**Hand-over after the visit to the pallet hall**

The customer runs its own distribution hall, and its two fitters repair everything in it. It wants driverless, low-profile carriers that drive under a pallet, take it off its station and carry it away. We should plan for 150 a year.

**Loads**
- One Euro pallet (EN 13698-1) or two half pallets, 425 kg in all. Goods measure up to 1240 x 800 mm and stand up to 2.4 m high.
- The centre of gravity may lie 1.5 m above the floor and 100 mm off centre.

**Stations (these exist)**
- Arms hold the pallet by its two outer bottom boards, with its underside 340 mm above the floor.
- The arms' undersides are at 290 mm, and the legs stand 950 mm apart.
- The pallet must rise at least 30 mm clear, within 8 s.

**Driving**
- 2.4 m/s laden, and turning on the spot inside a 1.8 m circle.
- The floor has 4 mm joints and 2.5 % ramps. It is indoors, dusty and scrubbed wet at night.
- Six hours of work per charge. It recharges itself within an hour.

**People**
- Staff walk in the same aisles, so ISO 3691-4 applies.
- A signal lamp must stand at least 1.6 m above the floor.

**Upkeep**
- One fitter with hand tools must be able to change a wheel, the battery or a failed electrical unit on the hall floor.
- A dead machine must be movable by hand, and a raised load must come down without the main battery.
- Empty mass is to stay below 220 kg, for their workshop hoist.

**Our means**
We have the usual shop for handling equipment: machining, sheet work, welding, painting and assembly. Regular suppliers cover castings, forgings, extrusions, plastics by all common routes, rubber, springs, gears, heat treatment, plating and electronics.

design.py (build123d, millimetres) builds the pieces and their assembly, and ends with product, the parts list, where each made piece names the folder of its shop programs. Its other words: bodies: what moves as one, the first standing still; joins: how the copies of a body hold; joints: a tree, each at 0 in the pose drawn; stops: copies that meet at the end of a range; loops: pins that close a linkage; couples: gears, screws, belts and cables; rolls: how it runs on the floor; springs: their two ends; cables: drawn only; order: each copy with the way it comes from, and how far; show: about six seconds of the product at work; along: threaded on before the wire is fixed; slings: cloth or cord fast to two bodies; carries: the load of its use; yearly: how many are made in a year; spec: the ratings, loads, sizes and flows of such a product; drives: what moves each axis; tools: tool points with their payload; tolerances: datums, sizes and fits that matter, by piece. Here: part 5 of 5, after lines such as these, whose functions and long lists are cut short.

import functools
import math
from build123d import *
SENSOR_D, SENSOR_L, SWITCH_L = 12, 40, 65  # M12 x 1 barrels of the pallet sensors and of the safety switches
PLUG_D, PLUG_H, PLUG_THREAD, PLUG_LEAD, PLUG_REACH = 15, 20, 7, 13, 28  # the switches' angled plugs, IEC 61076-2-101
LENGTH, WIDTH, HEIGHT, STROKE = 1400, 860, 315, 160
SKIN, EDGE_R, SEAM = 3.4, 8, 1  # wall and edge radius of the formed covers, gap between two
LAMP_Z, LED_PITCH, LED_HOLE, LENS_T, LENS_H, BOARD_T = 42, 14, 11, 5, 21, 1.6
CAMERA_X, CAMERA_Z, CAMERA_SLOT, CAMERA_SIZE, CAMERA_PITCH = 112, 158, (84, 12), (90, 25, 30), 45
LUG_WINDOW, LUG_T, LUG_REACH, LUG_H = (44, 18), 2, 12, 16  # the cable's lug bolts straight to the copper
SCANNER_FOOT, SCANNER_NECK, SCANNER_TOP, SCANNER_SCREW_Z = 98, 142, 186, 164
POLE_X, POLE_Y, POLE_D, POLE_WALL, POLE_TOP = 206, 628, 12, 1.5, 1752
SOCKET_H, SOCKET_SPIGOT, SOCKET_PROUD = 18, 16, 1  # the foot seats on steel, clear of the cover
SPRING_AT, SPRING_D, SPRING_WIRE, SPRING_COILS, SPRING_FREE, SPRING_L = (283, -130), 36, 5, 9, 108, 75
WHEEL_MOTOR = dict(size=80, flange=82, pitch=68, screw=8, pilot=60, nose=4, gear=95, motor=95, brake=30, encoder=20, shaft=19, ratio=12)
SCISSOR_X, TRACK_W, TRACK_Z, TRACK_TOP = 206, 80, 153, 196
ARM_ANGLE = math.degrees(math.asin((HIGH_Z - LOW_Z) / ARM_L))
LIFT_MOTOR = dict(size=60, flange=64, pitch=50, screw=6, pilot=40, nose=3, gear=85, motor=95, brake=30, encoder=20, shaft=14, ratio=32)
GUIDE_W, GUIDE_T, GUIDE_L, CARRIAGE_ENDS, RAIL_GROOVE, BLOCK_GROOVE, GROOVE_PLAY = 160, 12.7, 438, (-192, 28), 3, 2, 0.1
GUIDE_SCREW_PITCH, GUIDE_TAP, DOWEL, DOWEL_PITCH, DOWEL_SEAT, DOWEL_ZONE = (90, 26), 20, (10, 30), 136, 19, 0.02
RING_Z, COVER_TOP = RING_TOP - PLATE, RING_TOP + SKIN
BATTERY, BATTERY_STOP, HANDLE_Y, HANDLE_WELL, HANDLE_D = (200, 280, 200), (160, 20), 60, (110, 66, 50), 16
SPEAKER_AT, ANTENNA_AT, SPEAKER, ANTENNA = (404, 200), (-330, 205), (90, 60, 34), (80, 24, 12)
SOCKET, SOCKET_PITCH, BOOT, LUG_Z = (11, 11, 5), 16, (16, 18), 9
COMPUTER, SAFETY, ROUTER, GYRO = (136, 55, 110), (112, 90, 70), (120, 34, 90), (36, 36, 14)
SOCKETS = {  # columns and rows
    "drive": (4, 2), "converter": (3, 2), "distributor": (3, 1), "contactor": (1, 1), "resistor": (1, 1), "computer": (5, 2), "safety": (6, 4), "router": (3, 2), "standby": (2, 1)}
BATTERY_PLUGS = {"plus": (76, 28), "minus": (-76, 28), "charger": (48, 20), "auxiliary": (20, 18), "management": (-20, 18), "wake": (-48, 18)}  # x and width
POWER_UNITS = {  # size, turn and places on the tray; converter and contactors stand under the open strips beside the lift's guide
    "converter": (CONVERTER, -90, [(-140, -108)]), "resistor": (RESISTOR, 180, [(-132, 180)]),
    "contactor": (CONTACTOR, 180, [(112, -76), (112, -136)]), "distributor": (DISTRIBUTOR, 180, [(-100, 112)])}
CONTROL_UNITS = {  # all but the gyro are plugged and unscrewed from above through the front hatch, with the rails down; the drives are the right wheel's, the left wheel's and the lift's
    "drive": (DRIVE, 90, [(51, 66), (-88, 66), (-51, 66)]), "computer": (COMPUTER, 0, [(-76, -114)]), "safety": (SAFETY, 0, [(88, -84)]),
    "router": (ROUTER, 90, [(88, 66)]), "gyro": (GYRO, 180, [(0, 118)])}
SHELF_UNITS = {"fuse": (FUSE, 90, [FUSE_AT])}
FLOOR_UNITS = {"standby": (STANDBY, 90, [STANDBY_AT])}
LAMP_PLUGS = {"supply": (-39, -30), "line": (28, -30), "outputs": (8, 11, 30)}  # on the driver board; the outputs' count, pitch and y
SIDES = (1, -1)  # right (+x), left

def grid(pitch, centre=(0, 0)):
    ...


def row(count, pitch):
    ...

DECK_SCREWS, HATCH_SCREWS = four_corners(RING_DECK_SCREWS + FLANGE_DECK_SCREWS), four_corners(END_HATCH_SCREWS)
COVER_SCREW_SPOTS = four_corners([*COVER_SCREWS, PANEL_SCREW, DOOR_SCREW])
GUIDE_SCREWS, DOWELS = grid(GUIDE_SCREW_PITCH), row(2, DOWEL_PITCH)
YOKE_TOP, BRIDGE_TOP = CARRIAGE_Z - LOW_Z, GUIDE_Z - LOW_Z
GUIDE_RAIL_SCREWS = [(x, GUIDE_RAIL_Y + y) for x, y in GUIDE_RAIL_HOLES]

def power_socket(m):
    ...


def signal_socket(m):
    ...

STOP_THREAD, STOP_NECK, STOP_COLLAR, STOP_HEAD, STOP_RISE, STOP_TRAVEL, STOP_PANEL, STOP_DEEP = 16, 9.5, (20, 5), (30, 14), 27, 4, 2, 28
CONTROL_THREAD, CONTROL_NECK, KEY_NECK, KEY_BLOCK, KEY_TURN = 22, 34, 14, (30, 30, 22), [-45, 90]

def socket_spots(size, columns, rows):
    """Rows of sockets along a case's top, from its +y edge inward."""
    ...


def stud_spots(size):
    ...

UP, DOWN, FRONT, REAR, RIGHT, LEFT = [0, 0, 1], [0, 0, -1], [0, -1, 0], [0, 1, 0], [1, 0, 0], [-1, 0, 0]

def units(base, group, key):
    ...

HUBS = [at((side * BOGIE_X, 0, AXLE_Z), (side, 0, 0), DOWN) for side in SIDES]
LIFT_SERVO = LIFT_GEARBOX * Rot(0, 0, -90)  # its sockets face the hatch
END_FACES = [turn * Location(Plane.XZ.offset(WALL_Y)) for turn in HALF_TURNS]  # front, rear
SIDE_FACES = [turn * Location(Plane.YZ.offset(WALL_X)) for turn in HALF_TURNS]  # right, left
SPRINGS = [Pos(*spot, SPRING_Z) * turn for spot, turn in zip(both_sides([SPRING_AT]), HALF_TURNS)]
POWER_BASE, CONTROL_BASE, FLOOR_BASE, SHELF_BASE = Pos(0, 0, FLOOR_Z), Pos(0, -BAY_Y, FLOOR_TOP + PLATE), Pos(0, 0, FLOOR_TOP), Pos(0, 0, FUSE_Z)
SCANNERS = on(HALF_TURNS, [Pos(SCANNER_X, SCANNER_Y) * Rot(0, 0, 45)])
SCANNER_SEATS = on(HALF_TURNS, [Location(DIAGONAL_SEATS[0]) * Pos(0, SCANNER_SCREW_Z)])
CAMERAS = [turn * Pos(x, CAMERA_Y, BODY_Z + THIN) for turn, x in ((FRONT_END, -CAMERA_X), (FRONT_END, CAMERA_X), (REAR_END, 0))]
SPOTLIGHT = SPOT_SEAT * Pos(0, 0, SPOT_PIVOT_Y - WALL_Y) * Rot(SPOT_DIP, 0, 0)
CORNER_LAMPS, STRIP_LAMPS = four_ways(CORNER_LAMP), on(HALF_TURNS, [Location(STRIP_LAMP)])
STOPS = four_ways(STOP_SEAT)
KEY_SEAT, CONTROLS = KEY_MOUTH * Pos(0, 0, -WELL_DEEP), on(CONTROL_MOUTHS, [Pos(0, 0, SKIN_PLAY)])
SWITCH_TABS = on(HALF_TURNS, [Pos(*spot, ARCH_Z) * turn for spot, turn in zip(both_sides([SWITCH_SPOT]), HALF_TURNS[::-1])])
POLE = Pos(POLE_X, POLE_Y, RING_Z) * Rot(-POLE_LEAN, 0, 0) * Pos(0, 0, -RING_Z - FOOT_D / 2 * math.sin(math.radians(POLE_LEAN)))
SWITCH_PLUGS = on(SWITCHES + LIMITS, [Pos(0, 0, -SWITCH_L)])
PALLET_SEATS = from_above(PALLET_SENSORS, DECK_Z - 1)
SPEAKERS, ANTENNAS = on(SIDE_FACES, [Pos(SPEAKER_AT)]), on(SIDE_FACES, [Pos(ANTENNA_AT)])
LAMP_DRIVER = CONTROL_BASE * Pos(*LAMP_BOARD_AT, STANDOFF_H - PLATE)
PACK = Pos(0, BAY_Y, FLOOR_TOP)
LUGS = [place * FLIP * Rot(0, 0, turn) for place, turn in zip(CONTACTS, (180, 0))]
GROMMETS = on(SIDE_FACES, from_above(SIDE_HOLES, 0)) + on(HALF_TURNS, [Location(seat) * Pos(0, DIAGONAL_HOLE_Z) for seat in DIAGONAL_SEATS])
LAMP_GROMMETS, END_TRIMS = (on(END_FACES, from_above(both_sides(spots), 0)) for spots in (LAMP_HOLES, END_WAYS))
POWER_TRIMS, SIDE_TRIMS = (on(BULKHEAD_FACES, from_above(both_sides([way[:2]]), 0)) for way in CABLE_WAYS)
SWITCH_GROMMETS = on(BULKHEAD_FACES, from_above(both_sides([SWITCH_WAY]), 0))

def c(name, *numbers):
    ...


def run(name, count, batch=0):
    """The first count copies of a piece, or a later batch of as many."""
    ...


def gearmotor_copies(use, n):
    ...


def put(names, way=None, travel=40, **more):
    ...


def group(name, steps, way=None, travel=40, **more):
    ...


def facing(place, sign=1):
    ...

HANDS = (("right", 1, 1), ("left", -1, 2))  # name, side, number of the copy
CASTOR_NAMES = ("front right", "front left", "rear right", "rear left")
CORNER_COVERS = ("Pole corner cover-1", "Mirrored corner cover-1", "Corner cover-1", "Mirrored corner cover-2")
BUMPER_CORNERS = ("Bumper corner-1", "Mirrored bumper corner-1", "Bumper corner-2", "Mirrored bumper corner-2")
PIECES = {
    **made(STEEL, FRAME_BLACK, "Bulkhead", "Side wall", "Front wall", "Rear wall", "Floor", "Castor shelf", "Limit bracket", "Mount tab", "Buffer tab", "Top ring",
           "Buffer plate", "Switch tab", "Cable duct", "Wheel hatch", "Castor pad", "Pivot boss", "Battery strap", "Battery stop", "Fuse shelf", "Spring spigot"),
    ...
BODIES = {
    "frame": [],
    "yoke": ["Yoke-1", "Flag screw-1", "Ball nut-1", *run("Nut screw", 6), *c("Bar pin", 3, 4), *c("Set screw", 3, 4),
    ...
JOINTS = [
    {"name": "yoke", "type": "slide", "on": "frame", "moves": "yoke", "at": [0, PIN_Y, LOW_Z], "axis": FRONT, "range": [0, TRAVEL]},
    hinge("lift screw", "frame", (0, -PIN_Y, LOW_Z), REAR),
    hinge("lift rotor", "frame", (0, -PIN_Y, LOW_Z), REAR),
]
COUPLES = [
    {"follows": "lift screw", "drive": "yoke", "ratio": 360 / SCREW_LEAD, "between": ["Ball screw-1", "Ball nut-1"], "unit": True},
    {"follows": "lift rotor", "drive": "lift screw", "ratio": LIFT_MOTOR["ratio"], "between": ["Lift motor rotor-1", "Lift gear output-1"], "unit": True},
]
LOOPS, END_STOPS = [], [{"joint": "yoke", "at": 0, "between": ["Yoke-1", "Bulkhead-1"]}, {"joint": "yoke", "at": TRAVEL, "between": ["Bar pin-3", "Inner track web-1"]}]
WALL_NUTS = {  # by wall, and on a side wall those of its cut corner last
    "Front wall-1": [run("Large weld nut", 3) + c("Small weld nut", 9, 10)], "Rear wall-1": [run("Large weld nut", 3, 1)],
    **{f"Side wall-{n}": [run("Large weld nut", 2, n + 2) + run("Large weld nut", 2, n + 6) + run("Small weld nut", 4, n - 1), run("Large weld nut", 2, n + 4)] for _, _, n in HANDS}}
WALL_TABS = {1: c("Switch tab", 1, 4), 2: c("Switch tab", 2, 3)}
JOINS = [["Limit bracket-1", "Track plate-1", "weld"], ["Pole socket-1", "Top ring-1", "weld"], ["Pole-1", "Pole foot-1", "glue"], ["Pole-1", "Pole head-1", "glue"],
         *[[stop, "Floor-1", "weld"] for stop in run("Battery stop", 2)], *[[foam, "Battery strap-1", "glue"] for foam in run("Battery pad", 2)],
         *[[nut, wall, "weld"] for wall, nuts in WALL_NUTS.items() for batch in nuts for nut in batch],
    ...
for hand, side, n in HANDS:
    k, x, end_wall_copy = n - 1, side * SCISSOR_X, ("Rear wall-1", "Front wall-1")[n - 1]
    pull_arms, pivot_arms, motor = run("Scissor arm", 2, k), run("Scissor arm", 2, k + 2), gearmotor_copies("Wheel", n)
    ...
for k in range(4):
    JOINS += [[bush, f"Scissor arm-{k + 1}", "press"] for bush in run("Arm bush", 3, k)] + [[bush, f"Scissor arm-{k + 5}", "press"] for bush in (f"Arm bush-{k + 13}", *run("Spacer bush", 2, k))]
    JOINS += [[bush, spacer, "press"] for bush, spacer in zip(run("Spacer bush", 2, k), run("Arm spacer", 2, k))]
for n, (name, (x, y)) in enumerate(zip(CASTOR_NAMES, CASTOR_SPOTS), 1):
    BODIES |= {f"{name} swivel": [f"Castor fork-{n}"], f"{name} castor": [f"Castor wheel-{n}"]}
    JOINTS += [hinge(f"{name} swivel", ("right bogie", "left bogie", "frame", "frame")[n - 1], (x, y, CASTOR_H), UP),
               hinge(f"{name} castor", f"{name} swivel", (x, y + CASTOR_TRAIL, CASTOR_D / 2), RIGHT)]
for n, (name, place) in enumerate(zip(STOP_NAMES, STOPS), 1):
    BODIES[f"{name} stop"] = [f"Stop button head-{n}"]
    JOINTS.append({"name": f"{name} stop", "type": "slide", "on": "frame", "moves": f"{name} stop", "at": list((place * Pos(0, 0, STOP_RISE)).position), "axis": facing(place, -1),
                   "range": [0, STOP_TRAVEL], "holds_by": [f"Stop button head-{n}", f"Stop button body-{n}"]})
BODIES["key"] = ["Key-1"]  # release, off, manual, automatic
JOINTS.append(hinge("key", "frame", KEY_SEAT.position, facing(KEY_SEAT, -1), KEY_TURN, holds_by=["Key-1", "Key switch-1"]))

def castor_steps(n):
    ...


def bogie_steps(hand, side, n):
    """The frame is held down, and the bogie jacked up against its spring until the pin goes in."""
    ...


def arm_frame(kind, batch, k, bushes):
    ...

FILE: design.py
def scissor_steps(hand, side, n):
    """Scissor, beam and bellows are put together on the bench, and lowered into the track."""
    k, slope = n - 1, [0, math.cos(math.radians(ARM_ANGLE)), math.sin(math.radians(ARM_ANGLE))]
    scissor = group(f"{hand} scissor", [
        *group(f"{hand} pull arms", arm_frame("Outer tie", k, k, [run("Arm bush", 3, 2 * k + j) for j in (0, 1)])),
        *group(f"{hand} pivot arms", arm_frame("Inner tie", k + 2, k, [c("Arm bush", 2 * k + j) for j in (13, 14)]), slope, 440),
        put([f"Centre pin-{n}"], RIGHT, 85), put([f"Centre circlip-{2 * k + 1}"], RIGHT, 10), put([f"Centre circlip-{2 * k + 2}"], LEFT, 10),
        *[put(run(name, 2, 2 * k + j), way, 30) for j, way in enumerate((RIGHT, LEFT)) for name in ("Arm spacer", "Spacer bush")]], DOWN, 150)
    return [
        *group(f"{hand} low roller", [put([f"Wide roller-{n}"]), put([f"Roller bush-{2 * n + 1}"], RIGHT, 30), put([f"Roller bush-{2 * n + 2}"], LEFT, 30)], UP, 60),
        *group(f"{hand} lift side", [
            put([f"Rail plate-{n}"]), put(run("Rail web", 2, k), DOWN), *group(f"{hand} high roller", [put([f"Roller-{n}"]), put([f"Roller bush-{n}"], RIGHT, 30)], DOWN, 60), *scissor,
            put(c("Rail pin", n, n + 2), [side, 0, 0], 100), put(c("Rail circlip", 2 * k + 1, 2 * k + 5), RIGHT, 10), put(c("Rail circlip", 2 * k + 2, 2 * k + 6), LEFT, 10),
            put([f"Bellows-{n}"], DOWN, 160)], UP, 150),
        put(c("Bar pin", n, n + 2), [side, 0, 0], 250)]


def rail_steps(n):
    return [put([f"Rail cover-{n}"], UP, 60), put(run("Rail screw", 4, n - 1), UP, 15), put([*run("End pad", 2, n - 1), f"Middle pad-{n}"], UP, 20)]


def lamp_steps(kind, n, place, screws):
    return [put([f"{kind} lens-{n}"], facing(place), 15), put([f"{kind} lamp board-{n}"], facing(place, -1), 10), put(run(f"{kind} lamp screw", screws, n - 1), facing(place, -1), 15)]


def bumper_steps(n, way):
    corners = [step for j in (2 * n - 1, 2 * n) for step in group(f"bumper corner {j}", [put([BUMPER_CORNERS[j - 1]]), *lamp_steps("Corner", j, CORNER_LAMPS[j - 1], 2)], UP, 80)]
    return group(f"bumper half {n}", [
        put([f"Bumper carrier-{n}"]), *corners, *group(f"bumper end {n}", [put([f"Bumper end-{n}"]), *lamp_steps("Strip", n, STRIP_LAMPS[n - 1], 3)], UP, 80),
        put(run("Bumper screw", 8, n - 1) + run("Target puck", 2, n - 1), UP, 20), put(run("Target screw", 2, n - 1), UP, 25), put(run("Target nut", 2, n - 1), DOWN, 15),
        put(run("Bumper mount", 4, n - 1) + run("Bumper post", 4, n - 1), DOWN, 70), put(run("Upper mount screw", 4, n - 1) + run("Post screw", 4, n - 1), UP, 20)], way, 720)


def cover_steps(n):
    out, inward = facing(STOPS[n - 1]), facing(STOPS[n - 1], -1)
    return group(f"corner cover {n}", [put([CORNER_COVERS[n - 1]]), put([f"Stop plate-{n}"], out, 10), put([f"Stop button body-{n}", f"Stop button head-{n}"], out, 20),
                                       put([f"Stop button nut-{n}"], inward, 15), put([f"Stop button contacts-{n}"], inward, 10)], UP, 140)


def scanner_steps(n):
    out, along = facing(SCANNER_SEATS[n - 1]), SCANNERS[n - 1].y_axis.direction
    return [put([f"Scanner bracket-{n}"], out), put(run("Scanner bracket screw", 2, n - 1), out, 15), put([f"Scanner-{n}", f"Scanner hood-{n}"], out, 80),
            put(run("Scanner screw", 2, 2 * n - 2), along, 15), put(run("Scanner screw", 2, 2 * n - 1), -along, 15)]


def wall_steps(wall, *faces, more=()):
    return group(wall.lower(), [put([wall]), *[put(nuts, facing(face, -1), 15) for nuts, face in zip(WALL_NUTS[wall], faces)], *more], facing(faces[0]), 100)


def from_bay(place, reach, aside=0):
    """Down through the open deck, and then along the place's z."""
    return [[round(v * reach, 3) for v in facing(place)], *[[-math.copysign(aside, place.position.X), 0, 0]] * bool(aside), [0, 0, 230]]


PANEL_OUT, PANEL_IN = facing(CONTROLS[0]), facing(CONTROLS[0], -1)
ORDER = [
    # the frame, welded in a jig
    put(["Bulkhead-1"]),
    *[step for hand, side, n in HANDS for step in group(f"{hand} track", [
        put([f"Inner track web-{n}"]), put(run("Track plate", 2, n - 1), [side, 0, 0]), put([f"Outer track web-{n}"], [side, 0, 0]), put([f"Buffer tab-{n}"], [side, 0, 0]),
        put([f"Spring bridge-{n}"], [side, 0, 0]), put([f"Spring spigot-{n + 2}"], DOWN), *([put(["Limit bracket-1"], DOWN)] if n == 1 else [])], FRONT)],
    put(["Bulkhead-2"], FRONT), put(run("Pivot lug", 4), FRONT), *group("rear floor", [put(["Floor-1"]), put(run("Battery stop", 2), UP)], DOWN), put(["Floor-2"], DOWN), put(run("Castor shelf", 2), REAR),
    *[step for _, side, n in HANDS for step in wall_steps(f"Side wall-{n}", SIDE_FACES[n - 1], SCANNER_SEATS[n - 1], more=[put([f"Cable duct-{n}", *WALL_TABS[n]], [-side, 0, 0])])],
    *wall_steps("Front wall-1", END_FACES[0]), *wall_steps("Rear wall-1", END_FACES[1], more=[put(["Fuse shelf-1"], FRONT)]), put(run("Buffer plate", 2), UP, 100),
    put(run("Mount tab", 4), DOWN), *group("top ring", [put(["Top ring-1"]), put(["Pole socket-1"], facing(POLE, -1)), put(run("Hoist nut", 4), DOWN)], UP),
    # grommets, bumper switches, dock contacts and running gear
    *[put([f"{name}-{n}"], facing(place), 30) for name, places in (("Grommet", GROMMETS), ("Lamp grommet", LAMP_GROMMETS), ("Switch grommet", SWITCH_GROMMETS), ("End way trim", END_TRIMS)) for n, place in enumerate(places, 1)],
    *[put([f"{name} way trim-{n}"], path=from_bay(place, 70, aside)) for name, places, aside in (("Power", POWER_TRIMS, 0), ("Side", SIDE_TRIMS, 30)) for n, place in enumerate(places, 1)],
    put(run("Bumper switch", 4), DOWN, 150),
    *[put([copy], path=[[0, 0, rise], [round(v * 40) for v in place.x_axis.direction], [0, 0, -200]])
      for n, place in enumerate(SWITCH_TABS, 1) for copy, rise in ((f"Sensor nut-{n + 6}", SWITCH_L), (f"Switch plug-{n}", 10))],
    *[step for n in (1, 2) for step in (
        *group(f"contact {n}", [put([f"Contact insulator-{n}"]), put([f"Dock contact-{n}"], FRONT, 20), put(run("Contact screw", 2, n - 1), REAR, 20),
                                put([f"Dock lug-{n}"], REAR, 20), put([f"Lug screw-{n}"], REAR, 25)], path=[[0, 130, 0], [0, 0, 220]]),
        put(run("Insulator screw", 3, n - 1), path=[[0, 130, 0], [0, 0, 220]]))],
    put(run("Bogie buffer", 4), DOWN, 200), *castor_steps(3), *castor_steps(4),
    *[step for hand in HANDS for step in bogie_steps(*hand)],
    # control tray, splash walls and lift
    *group("control tray", [put(["Control tray-1"]), put(run("Standoff", 4), DOWN, 15), put(["Lamp driver board-1"], UP, 15), put(run("Board screw", 4), UP, 15),
                            put([*run("Servo drive", 3), "Computer-1", "Safety controller-1", "Router-1", "Inertial sensor-1"], UP), put(run("Control unit screw", 14), UP, 15)], UP, 250),
    put(run("Control tray screw", 4), UP, 15), put(["Standby battery-1", "Main fuse-1"], UP, 250), put(run("Standby screw", 2) + run("Fuse screw", 2), UP, 15),
    *[step for _, side, n in HANDS for step in group(f"splash wall {n}", [put([f"Splash wall-{n}"]), put([f"Splash way trim-{n}"], [side, 0, 0])], DOWN, 250)], put(run("Splash wall screw", 6), DOWN, 15),
    *group("limit switches", [put(run("Limit switch", 2)), put(run("Sensor nut", 2), UP, 25)], UP, 70),
    put(run("Sensor nut", 2, 1), path=[[0, 0, -60], [0, -30, 0], [0, 0, -90]]), put(c("Switch plug", 5, 6), path=[[0, 0, -8], [0, -30, 0], [0, 0, -90]]),
    *group("lift drive", [
        put(["Bridge-1"]), *[put([f"Thrust bearing outer ring-{n}", f"Thrust bearing inner ring-{n}"], FRONT, 45) for n in (1, 2)],
        *group("screw and yoke", [
            put(["Ball screw-1", "Ball nut-1"]), put(["Yoke-1"], FRONT, 490), put(run("Nut screw", 6), REAR, 30), put(["Flag screw-1"], DOWN, 20), put(run("Dowel", 2, 1), UP),
            *group("carriage", [put(["Carriage plate-1"]), put(run("Guide block", 2), UP), put(run("Block screw", 8), DOWN, 20)], UP), put(run("Guide screw", 4, 1), UP)], REAR, 120),
        put(["Lock nut-1"], FRONT, 50), put(["Screw key-1"], LEFT, 15), put(["Bearing cap-1"], FRONT, 50), put(gearmotor_copies("Lift", 1), FRONT), put(run("Gearbox screw", 4), REAR, 100),
        *group("guide", [put(["Guide plate-1"]), put(["Guide rail-1"], DOWN), put(run("Guide rail screw", len(GUIDE_RAIL_SCREWS)), DOWN, 30)], REAR, 480),
        put(run("Dowel", 2), UP), put(run("Guide screw", 4), UP)], UP, 160),
    put(run("Deck half", 2), UP),
    *[step for hand in HANDS for step in scissor_steps(*hand)],
    put(run("Set screw", 2), REAR, 30), put(run("Set screw", 2, 1), FRONT, 30),
    # power, sensors and bumper
    *group("power tray", [put(["Power tray-1"]), put(["Converter-1", *run("Contactor", 2), "Distribution unit-1", "Braking resistor-1"], UP), put(run("Power unit screw", 10), UP, 15)], DOWN, 130),
    put(run("Power tray screw", 6), DOWN, 15), *scanner_steps(1), *scanner_steps(2),
    *group("front cameras", [put(["Front camera panel-1"]), put(run("Camera", 2), UP, 80), put(run("Camera screw", 4), DOWN, 15)], FRONT), put(run("Camera panel screw", 3), FRONT, 15),
    *group("rear camera", [put(["Rear camera panel-1"]), put(["Camera-3"], UP, 80), put(run("Camera screw", 2, 2), DOWN, 15)], REAR), put(run("Camera panel screw", 3, 1), REAR, 15),
    put(["Spot bracket-1"], FRONT), put(run("Spot bracket screw", 2), FRONT, 15), put(["Spotlight-1", "Spotlight lens-1"], FRONT), put(["Spotlight screw-1"], RIGHT, 15), put(["Spotlight screw-2"], LEFT, 15),
    *[step for _, side, n in HANDS for step in (put([f"Wheel hatch-{n}"], [side, 0, 0]), put(run("Wheel hatch screw", 2, n - 1), [side, 0, 0], 15))],
    *bumper_steps(1, REAR), *bumper_steps(2, FRONT), put(run("Lower mount screw", 8), DOWN, 20), put(["Bumper side-1"], RIGHT, 60), put(["Bumper side-2"], LEFT, 60),
    *[put(c("Bumper screw", *pair), path=[[0, 0, 15], [side * 100, 0, 0]]) for side, pair in zip(SIDES, ((17, 20), (18, 19)))],
    *[step for _, side, n in HANDS for step in (put([f"Speaker-{n}", f"Antenna-{n}", f"Door sill-{n}"], [side, 0, 0]), put(run("Side unit screw", 4, n - 1) + run("Sill screw", 2, n - 1), [side, 0, 0], 15))],
    # deck, rails, battery, covers and pole
    put(["Deck hatch-1"], path=[[0, 0, 8], [0, -920, 0]]), put(run("Deck screw", len(DECK_SCREWS)), UP, 15), *rail_steps(1), *rail_steps(2),
    put(run("Pallet sensor", 2), UP, 50), *[put([f"Sensor nut-{n + 4}"], path=[[0, 0, -35], [0, side * 120, 0], [0, 0, 120]]) for _, side, n in HANDS],
    put(["Battery-1"], UP, 290), *group("battery strap", [put(["Battery strap-1"]), put(run("Battery pad", 2), DOWN, 120)], UP, 190), put(run("Strap screw", 2), UP, 20),
    put(run("End hatch", 2), UP, 60), put(run("Hatch screw", len(HATCH_SCREWS)), UP, 15),
    *[step for n in range(1, 5) for step in cover_steps(n)],
    put(["Front panel-1"], FRONT, 60), put(run("Side door", 2), UP, 140),
    *group("rear panel", [
        put(["Rear panel-1"]), *[put([f"Push button barrel-{n}", f"Push button-{n}"], PANEL_OUT, 25) for n in (1, 2, 3)], put(["Charging socket-1"], PANEL_OUT), put(c("Control nut", 2, 3, 4, 5), PANEL_IN),
        *group("key well", [put(["Key well-1"]), put(["Key switch-1", "Key-1"], PANEL_OUT), put(["Control nut-1"], PANEL_IN), put(["Key contacts-1"], PANEL_IN)], PANEL_IN),
        put(run("Key well screw", 2), PANEL_OUT, 15)], REAR, 90),
    put(run("Cover screw", len(COVER_SCREW_SPOTS)), UP, 15),
    *group("pole", [put(["Pole foot-1"]), *[put([part], facing(POLE)) for part in ("Pole-1", "Pole head-1", "Pole lamp-1")]], facing(POLE)),
]

# ---------------------------------------------------------------- harness
BEND = 3.4  # radius of a cable's bends, in its diameters


def port(place, point=(0, 0, 0), way=UP, body="frame"):
    """Where a cable leaves a piece, and which way."""
    return body, (place * Pos(point)).position, Vector(way).transform(Plane(place).reverse_transform, is_direction=True)

def sockets(base, group, key, n=0):
    size = group[key][0]
    return [port(units(base, group, key)[n], (x, y, size[2] + SOCKET[2])) for x, y in socket_spots(size, *SOCKETS[key])]


def side_port(place, size):
    return port(place, (0, size[1] / 2 + SOCKET[2], size[2] / 2), REAR)


def stud(key, n, k, way, base=POWER_BASE, group=POWER_UNITS):
    size = group[key][0]
    spot = (units(base, group, key)[n] * Pos(*stud_spots(size)[k], size[2] + LUG_Z)).position
    return "frame", spot + Vector(way) * BOOT[0] / 2, Vector(way)


def cable(d, finish, start, way, end, on_to=None):
    """way lists its straights: each takes one coordinate to a new value, or to the far end's if it has none."""
    radius = BEND * d
    first, last = (list(spot + direction * radius) for _, spot, direction in (start, end))
    corners = [start[1], Vector(first)]
    for move in way.split():
        axis = "xyz".index(move[0])
        first[axis] = float(move[1:]) if move[1:] else last[axis]
        corners.append(Vector(first))
    corners = [*corners[:-1], Vector(last), end[1]] if way else [start[1], end[1]]
    points = [(start[0], start[1], start[2])]
    for before, corner, after in zip(corners, corners[1:], corners[2:]):
        ways = (corner - before).normalized(), (after - corner).normalized()
        reach = radius * math.tan(math.radians(ways[0].get_angle(ways[1]) / 2))
        for spot, direction in zip((corner - ways[0] * reach, corner + ways[1] * reach), ways):
            if reach > 2 and min((spot - points[-1][1]).length, (spot - end[1]).length) > d:
                points.append(("frame", spot, direction))
    points += [(end[0], spot, -end[2]) for spot in (end[1], *([Vector(on_to)] if on_to else []))]
    return {"d": d, "finish": finish, "through": [[body, [round(v, 2) for v in spot], [round(v, 3) for v in direction]] for body, spot, direction in points]}


RED, BLACK, ORANGE, GREEN, GREY, YELLOW, BLUE = (f"{colour} rubber" for colour in ("red", "black", "orange", "green", "grey", "yellow", "blue"))
PACK_PORT = {name: port(PACK, (x, 15 - BATTERY[1] / 2, BATTERY[2] + 8), FRONT) for name, (x, _) in BATTERY_PLUGS.items()}
RIGHT_DRIVE, LEFT_DRIVE, LIFT_DRIVE = (sockets(CONTROL_BASE, CONTROL_UNITS, "drive", n) for n in range(3))
OUTLET, RAIL, BRAKING = (sockets(POWER_BASE, POWER_UNITS, key) for key in ("distributor", "converter", "resistor"))
PC, PLC, NET = (sockets(CONTROL_BASE, CONTROL_UNITS, key) for key in ("computer", "safety", "router"))
RESERVE = sockets(FLOOR_BASE, FLOOR_UNITS, "standby")
COIL = [sockets(POWER_BASE, POWER_UNITS, "contactor", n)[0] for n in range(2)]
MOTORS = [(HUBS[0], WHEEL_MOTOR, "right bogie"), (HUBS[1], WHEEL_MOTOR, "left bogie"), (LIFT_SERVO, LIFT_MOTOR, "frame")]
MOTOR, ENCODER = ([port(place * socket(m), body=body) for place, m, body in MOTORS] for socket in (power_socket, signal_socket))
LIFT_ENCODER = [port(Pos(ENCODER[2][1]), spot) for spot in row(2, 6)]
DOCK = [port(place, (LUG_REACH, 0, LUG_H)) for place in LUGS]
PANEL = [port(place, (0, 0, -CONTROL_NECK), DOWN) for place in CONTROLS]
KEY_PORT = [port(KEY_SEAT, Vector(way) * KEY_BLOCK[0] / 2 + (x, y, -KEY_NECK - 5), way) for way, x, y in ((REAR, 8, 0), (RIGHT, 0, 8), (REAR, -8, 0), (LEFT, 0, 8))]
WHEEL_RELEASE, LIFT_RELEASE = ([port(CONTROLS[n], (x, y, -CONTROL_NECK), DOWN) for x, y in grid((10, 10))] for n in (0, 1))
FUSE_IN, FUSE_OUT = (stud("fuse", 0, k, way, SHELF_BASE, SHELF_UNITS) for k, way in enumerate((FRONT, RIGHT)))
STOP_PORT = [port(place, (0, 0, -STOP_DEEP), DOWN) for place in STOPS]
SWITCH = [port(place, (PLUG_REACH, 0, -PLUG_LEAD), RIGHT) for place in SWITCH_PLUGS]  # the bumper's four, and the lift's upper and lower end
SENSOR = [port(place, (0, 0, -SENSOR_L), DOWN) for place in PALLET_SEATS]
SCAN, SCAN_DATA = ([port(place, (-30, y, SCANNER_TOP + 12)) for place in SCANNERS] for y in (-10, 10))
CAMERA = [port(place, (side * CAMERA_SIZE[0] / 2, 0, CAMERA_SIZE[2] / 2), [side, 0, 0]) for place, side in zip(CAMERAS, (1, -1, 1))]
LAMP = [*[port(place, (0, 0, -SKIN - BOARD_T - 5.7), DOWN) for place in CORNER_LAMPS + STRIP_LAMPS], port(SPOTLIGHT, (0, 0, -14), DOWN), port(POLE, (0, 0, RING_Z - SOCKET_H), DOWN)]
LAMP_SUPPLY, LAMP_LINE, *OUTPUT = (port(LAMP_DRIVER, (x, y, BOARD_T + 7)) for x, y in (
    LAMP_PLUGS["supply"], LAMP_PLUGS["line"], *[(x, LAMP_PLUGS["outputs"][2]) for x, _ in row(*LAMP_PLUGS["outputs"][:2])]))

# Supply rails
#   48 V, 100 A fuse: battery, main fuse, main contactor, distribution unit; 16 mm2. From there 25 A to each servo drive; 2 x 2.5 mm2.
#   48 V charging, 53 A: dock contacts, charging contactor (open until the robot has docked), main fuse; 16 mm2.
#   48 V charging by cable, 25 A: rear socket straight to the battery's charger input, fused 30 A; 2 x 4 mm2. The socket's pilot wakes the battery's management and
#   closes that input, so a flat or switched-off robot charges, the socket is dead with no plug in it, and the robot can't drive with one.
#   48 V auxiliary, 10 A, from the battery's management: converter. The key wakes the battery, and when it is off no 48 V is live outside the battery.
#   24 V, 8 A, from the converter: computer, router, standby battery, and the safety controller, which feeds scanners, switches, sensors, contactors, and the drives' logic and brakes.
#   24 V standby, 3 A: standby battery, a contact of the key that closes only in its release position, then two hold-to-run buttons that each switch both poles of a release input.
#   One lifts the wheels' brakes (1 A, two hours), the other the lift's, also with the main battery flat or out or its fuse blown. The lift's drive alone has its dynamic brake set,
#   so a raised load then sinks at about 1 mm/s. In that position the key holds all torque off; in the others the safety controller reads the buttons' NC contacts and the
#   voltage on both release lines, and a stuck button or a short stops the robot and bars its start.
#   12 V, 3 A, from the converter: lamp driver board.   5 V, from the computer's USB: cameras, inertial sensor and the two active speakers.
# Loads and inputs
#   Each motor and its brake: its own servo drive, orange cable. Its encoders: the same drive, green cable. Braking resistor: left drive.
#   Drive bus, grey: 24 V, the wheels' safe torque off and second speed channel from the safety controller, CAN from the computer, through all three drives to the battery.
#   The lift's drive has a safe torque off of its own, yellow. Its second encoder and both end switches go to the safety controller, two channels each, yellow.
#   That allows 0.3 m/s at most unless the lower switch shows the rails down, and lets the lift run only while the robot stands and the scanners see nobody within reach.
#   Bellows shut the scissors in. The rails come down their last 80 mm at 5 mm/s with the speakers sounding, as a pallet lands on the deck 50 mm before their end; above 8 mm/s there the controller takes the torque off and drops the brake.
#   Four stop buttons, four bumper switches and two scanners: two channels each on the safety controller, yellow cables. Any of them brakes the drives, then takes
#   their torque off, drops the brakes and opens the main contactor. Key, reset and pallet sensors: its plain inputs. There is no fan.
#   In automatic the lift rises only while the rear pallet sensor sees a pallet, and the robot keeps to 1.0 m/s until the reset button, held for 3 s, releases full speed for a dry floor.
#   Ethernet, green: each scanner's range data, and the computer, to the router's switch. RS-485, grey: computer to the lamp driver board.
# Each lead ends in a keyed plug or a lug, and the runs are tied into looms; only the dock's lugs and the switches' angled plugs are drawn
CABLES = [
    # 48 V
    cable(8, RED, PACK_PORT["plus"], "x y", FUSE_IN),
    cable(8, BLACK, PACK_PORT["minus"], "z x y", stud("distributor", 0, 1, REAR)),
    cable(8, RED, FUSE_OUT, "z164 x108 z104 y48 x4 y z160 x z", stud("contactor", 0, 0, RIGHT)),
    cable(8, RED, stud("contactor", 0, 1, LEFT), "x-4 y x", stud("distributor", 0, 0, RIGHT)),
    cable(8, RED, stud("contactor", 0, 0, FRONT), "", stud("contactor", 1, 0, REAR)),
    cable(8, RED, stud("contactor", 1, 1, FRONT), "y-236 z196 y-424 x y z", DOCK[0]),
    cable(8, BLACK, stud("distributor", 0, 1, LEFT), "x-208 y184 x-152 y240 z224 x-272 y x z", DOCK[1]),
    cable(7, BLACK, OUTLET[0], "x4 z40 y-168 x108 z96 y-240 z204 y x z", RIGHT_DRIVE[3]),
    cable(7, BLACK, OUTLET[1], "y132 x-28 z40 y-216 x-112 z88 y z204 x z", LIFT_DRIVE[3]),
    cable(7, BLACK, OUTLET[2], "x-192 z36 y-48 x z84 y-244 z y", LEFT_DRIVE[3]),
    cable(8, BLACK, PACK_PORT["charger"], "z52 x136 y412 z x300 y x", PANEL[3]),
    cable(6, BLACK, PACK_PORT["auxiliary"], "y236 x68 z80 y188 z128 x4 y x z", RAIL[3]),
    cable(5, BLACK, LEFT_DRIVE[2], "x-152 z92 y-56 z40 x-200 y z92 x z", BRAKING[0]),
    # motors with their brakes, and encoders; those of the wheels flex with the bogies
    cable(8, ORANGE, RIGHT_DRIVE[7], "x140 z108 y-160 z212 y x z", MOTOR[0]),
    cable(8, ORANGE, LEFT_DRIVE[7], "y-236 z108 x-140 y-160 z212 y x z", MOTOR[1]),
    cable(7, ORANGE, LIFT_DRIVE[0], "z y-336 x y", MOTOR[2]),
    cable(5, GREEN, RIGHT_DRIVE[2], "z200 y-284 x80 y-236 z108 y-164 z172 x y z", ENCODER[0]),
    cable(5, GREEN, LEFT_DRIVE[1], "x-136 z100 y-152 z172 x y z", ENCODER[1]),
    cable(5, GREEN, LIFT_DRIVE[4], "z y x", LIFT_ENCODER[0]),
    # 24 V and 12 V
    cable(5, BLUE, RAIL[5], "y-252 z x4 y x", PLC[0]),
    cable(5, BLUE, RAIL[1], "z140 x z100 y-360 x-168 z y x", PC[0]),
    cable(4, BLUE, RAIL[2], "y-240 x112 y-348 z x y", NET[0]),
    cable(4, BLUE, RAIL[4], "x-156 y x z", LAMP_SUPPLY),
    cable(4, BLUE, RAIL[0], "y-48 z44 y44 z88 y232 z128 x y z", RESERVE[0]),
    cable(4, BLUE, PLC[1], "z208 x y-232 z y", COIL[0]),
    cable(4, BLUE, PLC[2], "y-400 z160 y-276 z y x", COIL[1]),
    # brake release
    cable(4, BLUE, RESERVE[1], "z y560 x y", KEY_PORT[2]),
    cable(4, BLUE, KEY_PORT[3], "x", WHEEL_RELEASE[0]),
    cable(4, BLUE, WHEEL_RELEASE[3], "x", LIFT_RELEASE[3]),
    cable(4, BLUE, WHEEL_RELEASE[1], "z244 x y556 z104 x-112 y48 z44 y-60 z96 y-284 z184 x y z", LEFT_DRIVE[6]),
    cable(4, BLUE, LEFT_DRIVE[4], "z252 x z", RIGHT_DRIVE[0]),
    cable(4, BLUE, LIFT_RELEASE[0], "y580 x-108 y492 z108 y48 x-4 y-212 x-76 y-244 z x y", LIFT_DRIVE[7]),
    cable(4, YELLOW, LIFT_RELEASE[2], "y580 x104 y544 x284 y-272 z256 y-424 z212 x y z", PLC[17]),
    # drive bus, Ethernet, USB and RS-485
    cable(6, GREY, PLC[3], "z x144 y x", RIGHT_DRIVE[4]),
    cable(6, GREY, RIGHT_DRIVE[6], "z208 x z", LIFT_DRIVE[6]),
    cable(6, GREY, LIFT_DRIVE[2], "z196 x-144 y x z", LEFT_DRIVE[0]),
    cable(5, GREY, LEFT_DRIVE[5], "z188 x-172 z232 x-276 y232 z192 x z y", PACK_PORT["management"]),
    cable(5, GREY, PC[7], "z188 y x z", PLC[6]),
    cable(5, GREEN, PC[1], "y-468 x32 y-428 x y z", NET[3]),
    cable(5, GREEN, NET[2], "y-340 x164 y-380 z232 x300 y284 x348 z196 x388 z232 y x z", SCAN_DATA[0]),
    cable(5, GREEN, NET[5], "z188 y-480 x-64 z236 y-608 x y z", SCAN_DATA[1]),
    cable(4, GREY, PC[5], "z184 y-492 z148 x z y", side_port(units(CONTROL_BASE, CONTROL_UNITS, "gyro")[0], GYRO)),
    cable(4, GREY, PC[6], "z184 x y z", LAMP_LINE),
    cable(5, GREY, PC[9], "y-560 x z228 y z", CAMERA[0]),
    cable(5, GREY, PC[8], "z232 y-584 z x-12 y x", CAMERA[1]),
    cable(5, GREY, PC[2], "z188 x-132 y-416 x-172 z236 x-280 y492 x-108 y584 z x y", CAMERA[2]),
    cable(3, BLACK, NET[1], "z160 x168 y-420 z196 x z y", side_port(ANTENNAS[0], ANTENNA)),
    cable(3, BLACK, NET[4], "x120 z112 y-212 x-4 y52 x-108 y416 z204 x z y", side_port(ANTENNAS[1], ANTENNA)),
    cable(4, BLACK, PC[4], "z220 x40 y-428 x288 z252 y-232 z220 y276 x z188 y356 z y", side_port(SPEAKERS[0], SPEAKER)),
    cable(4, BLACK, PC[3], "z240 x-80 y-580 z208 x z y", side_port(SPEAKERS[1], SPEAKER)),
    # stop circuit
    cable(6, YELLOW, PLC[5], "z168 y-352 z224 x300 y272 x388 z172 y z x", SCAN[0]),
    cable(6, YELLOW, PLC[18], "z244 x-52 y-604 x y z", SCAN[1]),
    cable(4, YELLOW, PLC[11], "z204 y-356 x292 z236 y540 z x y", STOP_PORT[0]),
    cable(4, YELLOW, PLC[7], "z208 y-440 x-296 z252 y-232 z220 y556 z168 y z x", STOP_PORT[1]),
    cable(4, YELLOW, PLC[19], "z232 y z x", STOP_PORT[2]),
    cable(4, YELLOW, PLC[23], "z244 x100 y x292 z x", STOP_PORT[3]),
    cable(4, YELLOW, PLC[8], "z148 x112 y-416 z192 x264 y-232 z228 y236 x232 z x y", SWITCH[0]),
    cable(4, YELLOW, PLC[9], "z148 y-504 x128 z232 y-432 x y236 z y", SWITCH[1]),
    cable(4, YELLOW, PLC[20], "z212 y-444 x-180 y-236 x z y", SWITCH[2]),
    cable(4, YELLOW, PLC[21], "y-540 z212 y-420 x y-236 z y", SWITCH[3]),
    cable(4, YELLOW, PLC[16], "z204 y x z", LIFT_DRIVE[5]),
    cable(4, YELLOW, PLC[12], "z y x", LIFT_ENCODER[1]),
    cable(4, YELLOW, PLC[13], "z144 x108 y-408 z92 y-216 z x24 y x", SWITCH[4]),
    cable(4, YELLOW, PLC[22], "z148 y-536 x72 y-272 z100 y-212 x20 z y x", SWITCH[5]),
    # controls and sensors
    cable(4, BLUE, PACK_PORT["wake"], "y240 x-148 z212 y564 z x y", KEY_PORT[0]),
    cable(4, GREY, PLC[14], "z144 y-452 x-108 y-392 z192 x-300 z y x", KEY_PORT[1]),
    cable(4, GREY, PLC[15], "z144 y-520 x168 z232 y-360 x264 y564 x104 y z188 x z", PANEL[2]),
    cable(4, GREY, PLC[4], "y-352 z84 y-160 x z40 y216 z100 y z", SENSOR[0]),
    cable(4, GREY, PLC[10], "z164 x76 y z x", SENSOR[1]),
    # lamps
    cable(3.5, BLACK, OUTPUT[0], "z100 y-48 x-4 y52 x76 y260 z68 x108 y580 z y x", LAMP[0]),
    cable(3.5, BLACK, OUTPUT[1], "z80 y-224 x-140 y-56 z y68 x-112 z100 y564 z64 y z36 x-236 z72 x z", LAMP[1]),
    cable(3.5, BLACK, OUTPUT[2], "z100 x-164 y-556 x-108 z68 y-580 z y x", LAMP[2]),
    cable(3.5, BLACK, OUTPUT[3], "z152 y-564 z68 x108 y-588 z y x", LAMP[3]),
    cable(3.5, BLACK, OUTPUT[4], "z84 y-448 x-156 y-52 z y72 x-108 z100 y560 z68 y644 x z y", LAMP[4]),
    cable(3.5, BLACK, OUTPUT[5], "z156 y-560 z68 x-100 y-644 x z y", LAMP[5]),
    cable(3.5, BLACK, OUTPUT[6], "z228 y x-24 z204 x z", LAMP[6]),
    cable(3.5, BLACK, OUTPUT[7], "z216 x268 z252 y-232 z y532 x300 y x", LAMP[7], on_to=(POLE * Pos(0, 0, POLE_TOP - 10)).position),
]

# Each pair of dowel holes is reamed in one set-up and held to a close position, so that a plate goes on both dowels at once
TOLERANCES = {
    **{bar: {"features": [{"at": [x, top - DOWEL_SEAT / 2, 0], "size": "H7", "position": DOWEL_ZONE} for x, _ in DOWELS]} for bar, top in (("Bridge", BRIDGE_TOP), ("Yoke", YOKE_TOP))},
    **{plate: {"features": [{"at": [x, 0, GUIDE_T / 2], "size": "H7", "position": DOWEL_ZONE} for x, _ in DOWELS]} for plate in ("Guide plate", "Carriage plate")},
}

product = {
    "name": "Low-profile pallet robot",
    "yearly": 150,
    "pieces": PIECES,
    "bodies": BODIES,
    "joins": JOINS,
    "joints": JOINTS,
    "stops": END_STOPS,
    "loops": LOOPS,
    "couples": COUPLES,
    "springs": [{"copy": f"Bogie spring-{n}", "from": [f"{hand} bogie", list(place.position)], "to": ["frame", list((place * Pos(0, 0, SPRING_L)).position)]} for (hand, _, n), place in zip(HANDS, SPRINGS)],
    "slings": [[f"Bellows-{n}", "frame", f"{hand} rail"] for hand, _, n in HANDS],
    "drives": [
        # 2.4 N m x 12 x 0.94; 2.4 m/s on the 200 wheel
        *[{"joint": f"{hand} wheel", "by": [f"Wheel motor stator-{n}", f"Wheel motor rotor-{n}"], "rated": 27, "peak": 70, "speed": 1375, "brake": True} for hand, _, n in HANDS],
        # 1.27 N m x 32 x 0.94 on a lead of 10 pulls 21.6 kN, which lifts 5.6 kN where the scissors are flattest; the drive limits its current to 26 kN, for the thrust bearings.
        # Motor and screw move the yoke, and the scissors the rails, at 57 mm/s at first and 17 at last; the drive is given at the rails with its mean speed
        {"joint": "lift", "by": ["Lift motor stator-1", "Lift motor rotor-1"], "rated": 5600, "peak": 6700, "speed": 28, "brake": True},
    ],
    "tools": [{"on": f"Middle pad-{n}", "at": [side * SCISSOR_X, 0, HEIGHT], "payload_kg": 425 / 2} for _, side, n in HANDS],
    "rolls": {"along": FRONT, "wheels": [["right wheel", "Tyre-1"], ["left wheel", "Tyre-2"], *[[f"{name} castor", f"Castor wheel-{n}"] for n, name in enumerate(CASTOR_NAMES, 1)]]},
    "cables": CABLES,
    "order": ORDER,
    "tolerances": TOLERANCES,
    "show": [{"light": True, "seconds": 0.4}, {"move": {"roll": 700}, "seconds": 1.6}, {"move": {"lift": STROKE}, "seconds": 1.6}, {"move": {"roll": 0}, "seconds": 1.6}, {"move": {"lift": 0}, "seconds": 1.4}],
    "carries": [{"on": [*run("End pad", 4), *run("Middle pad", 2)], "newtons": 4170}],
    "spec": {"size": [LENGTH, WIDTH, None], "grams": 175000, "volts": 48, "run_hours": 6},
}
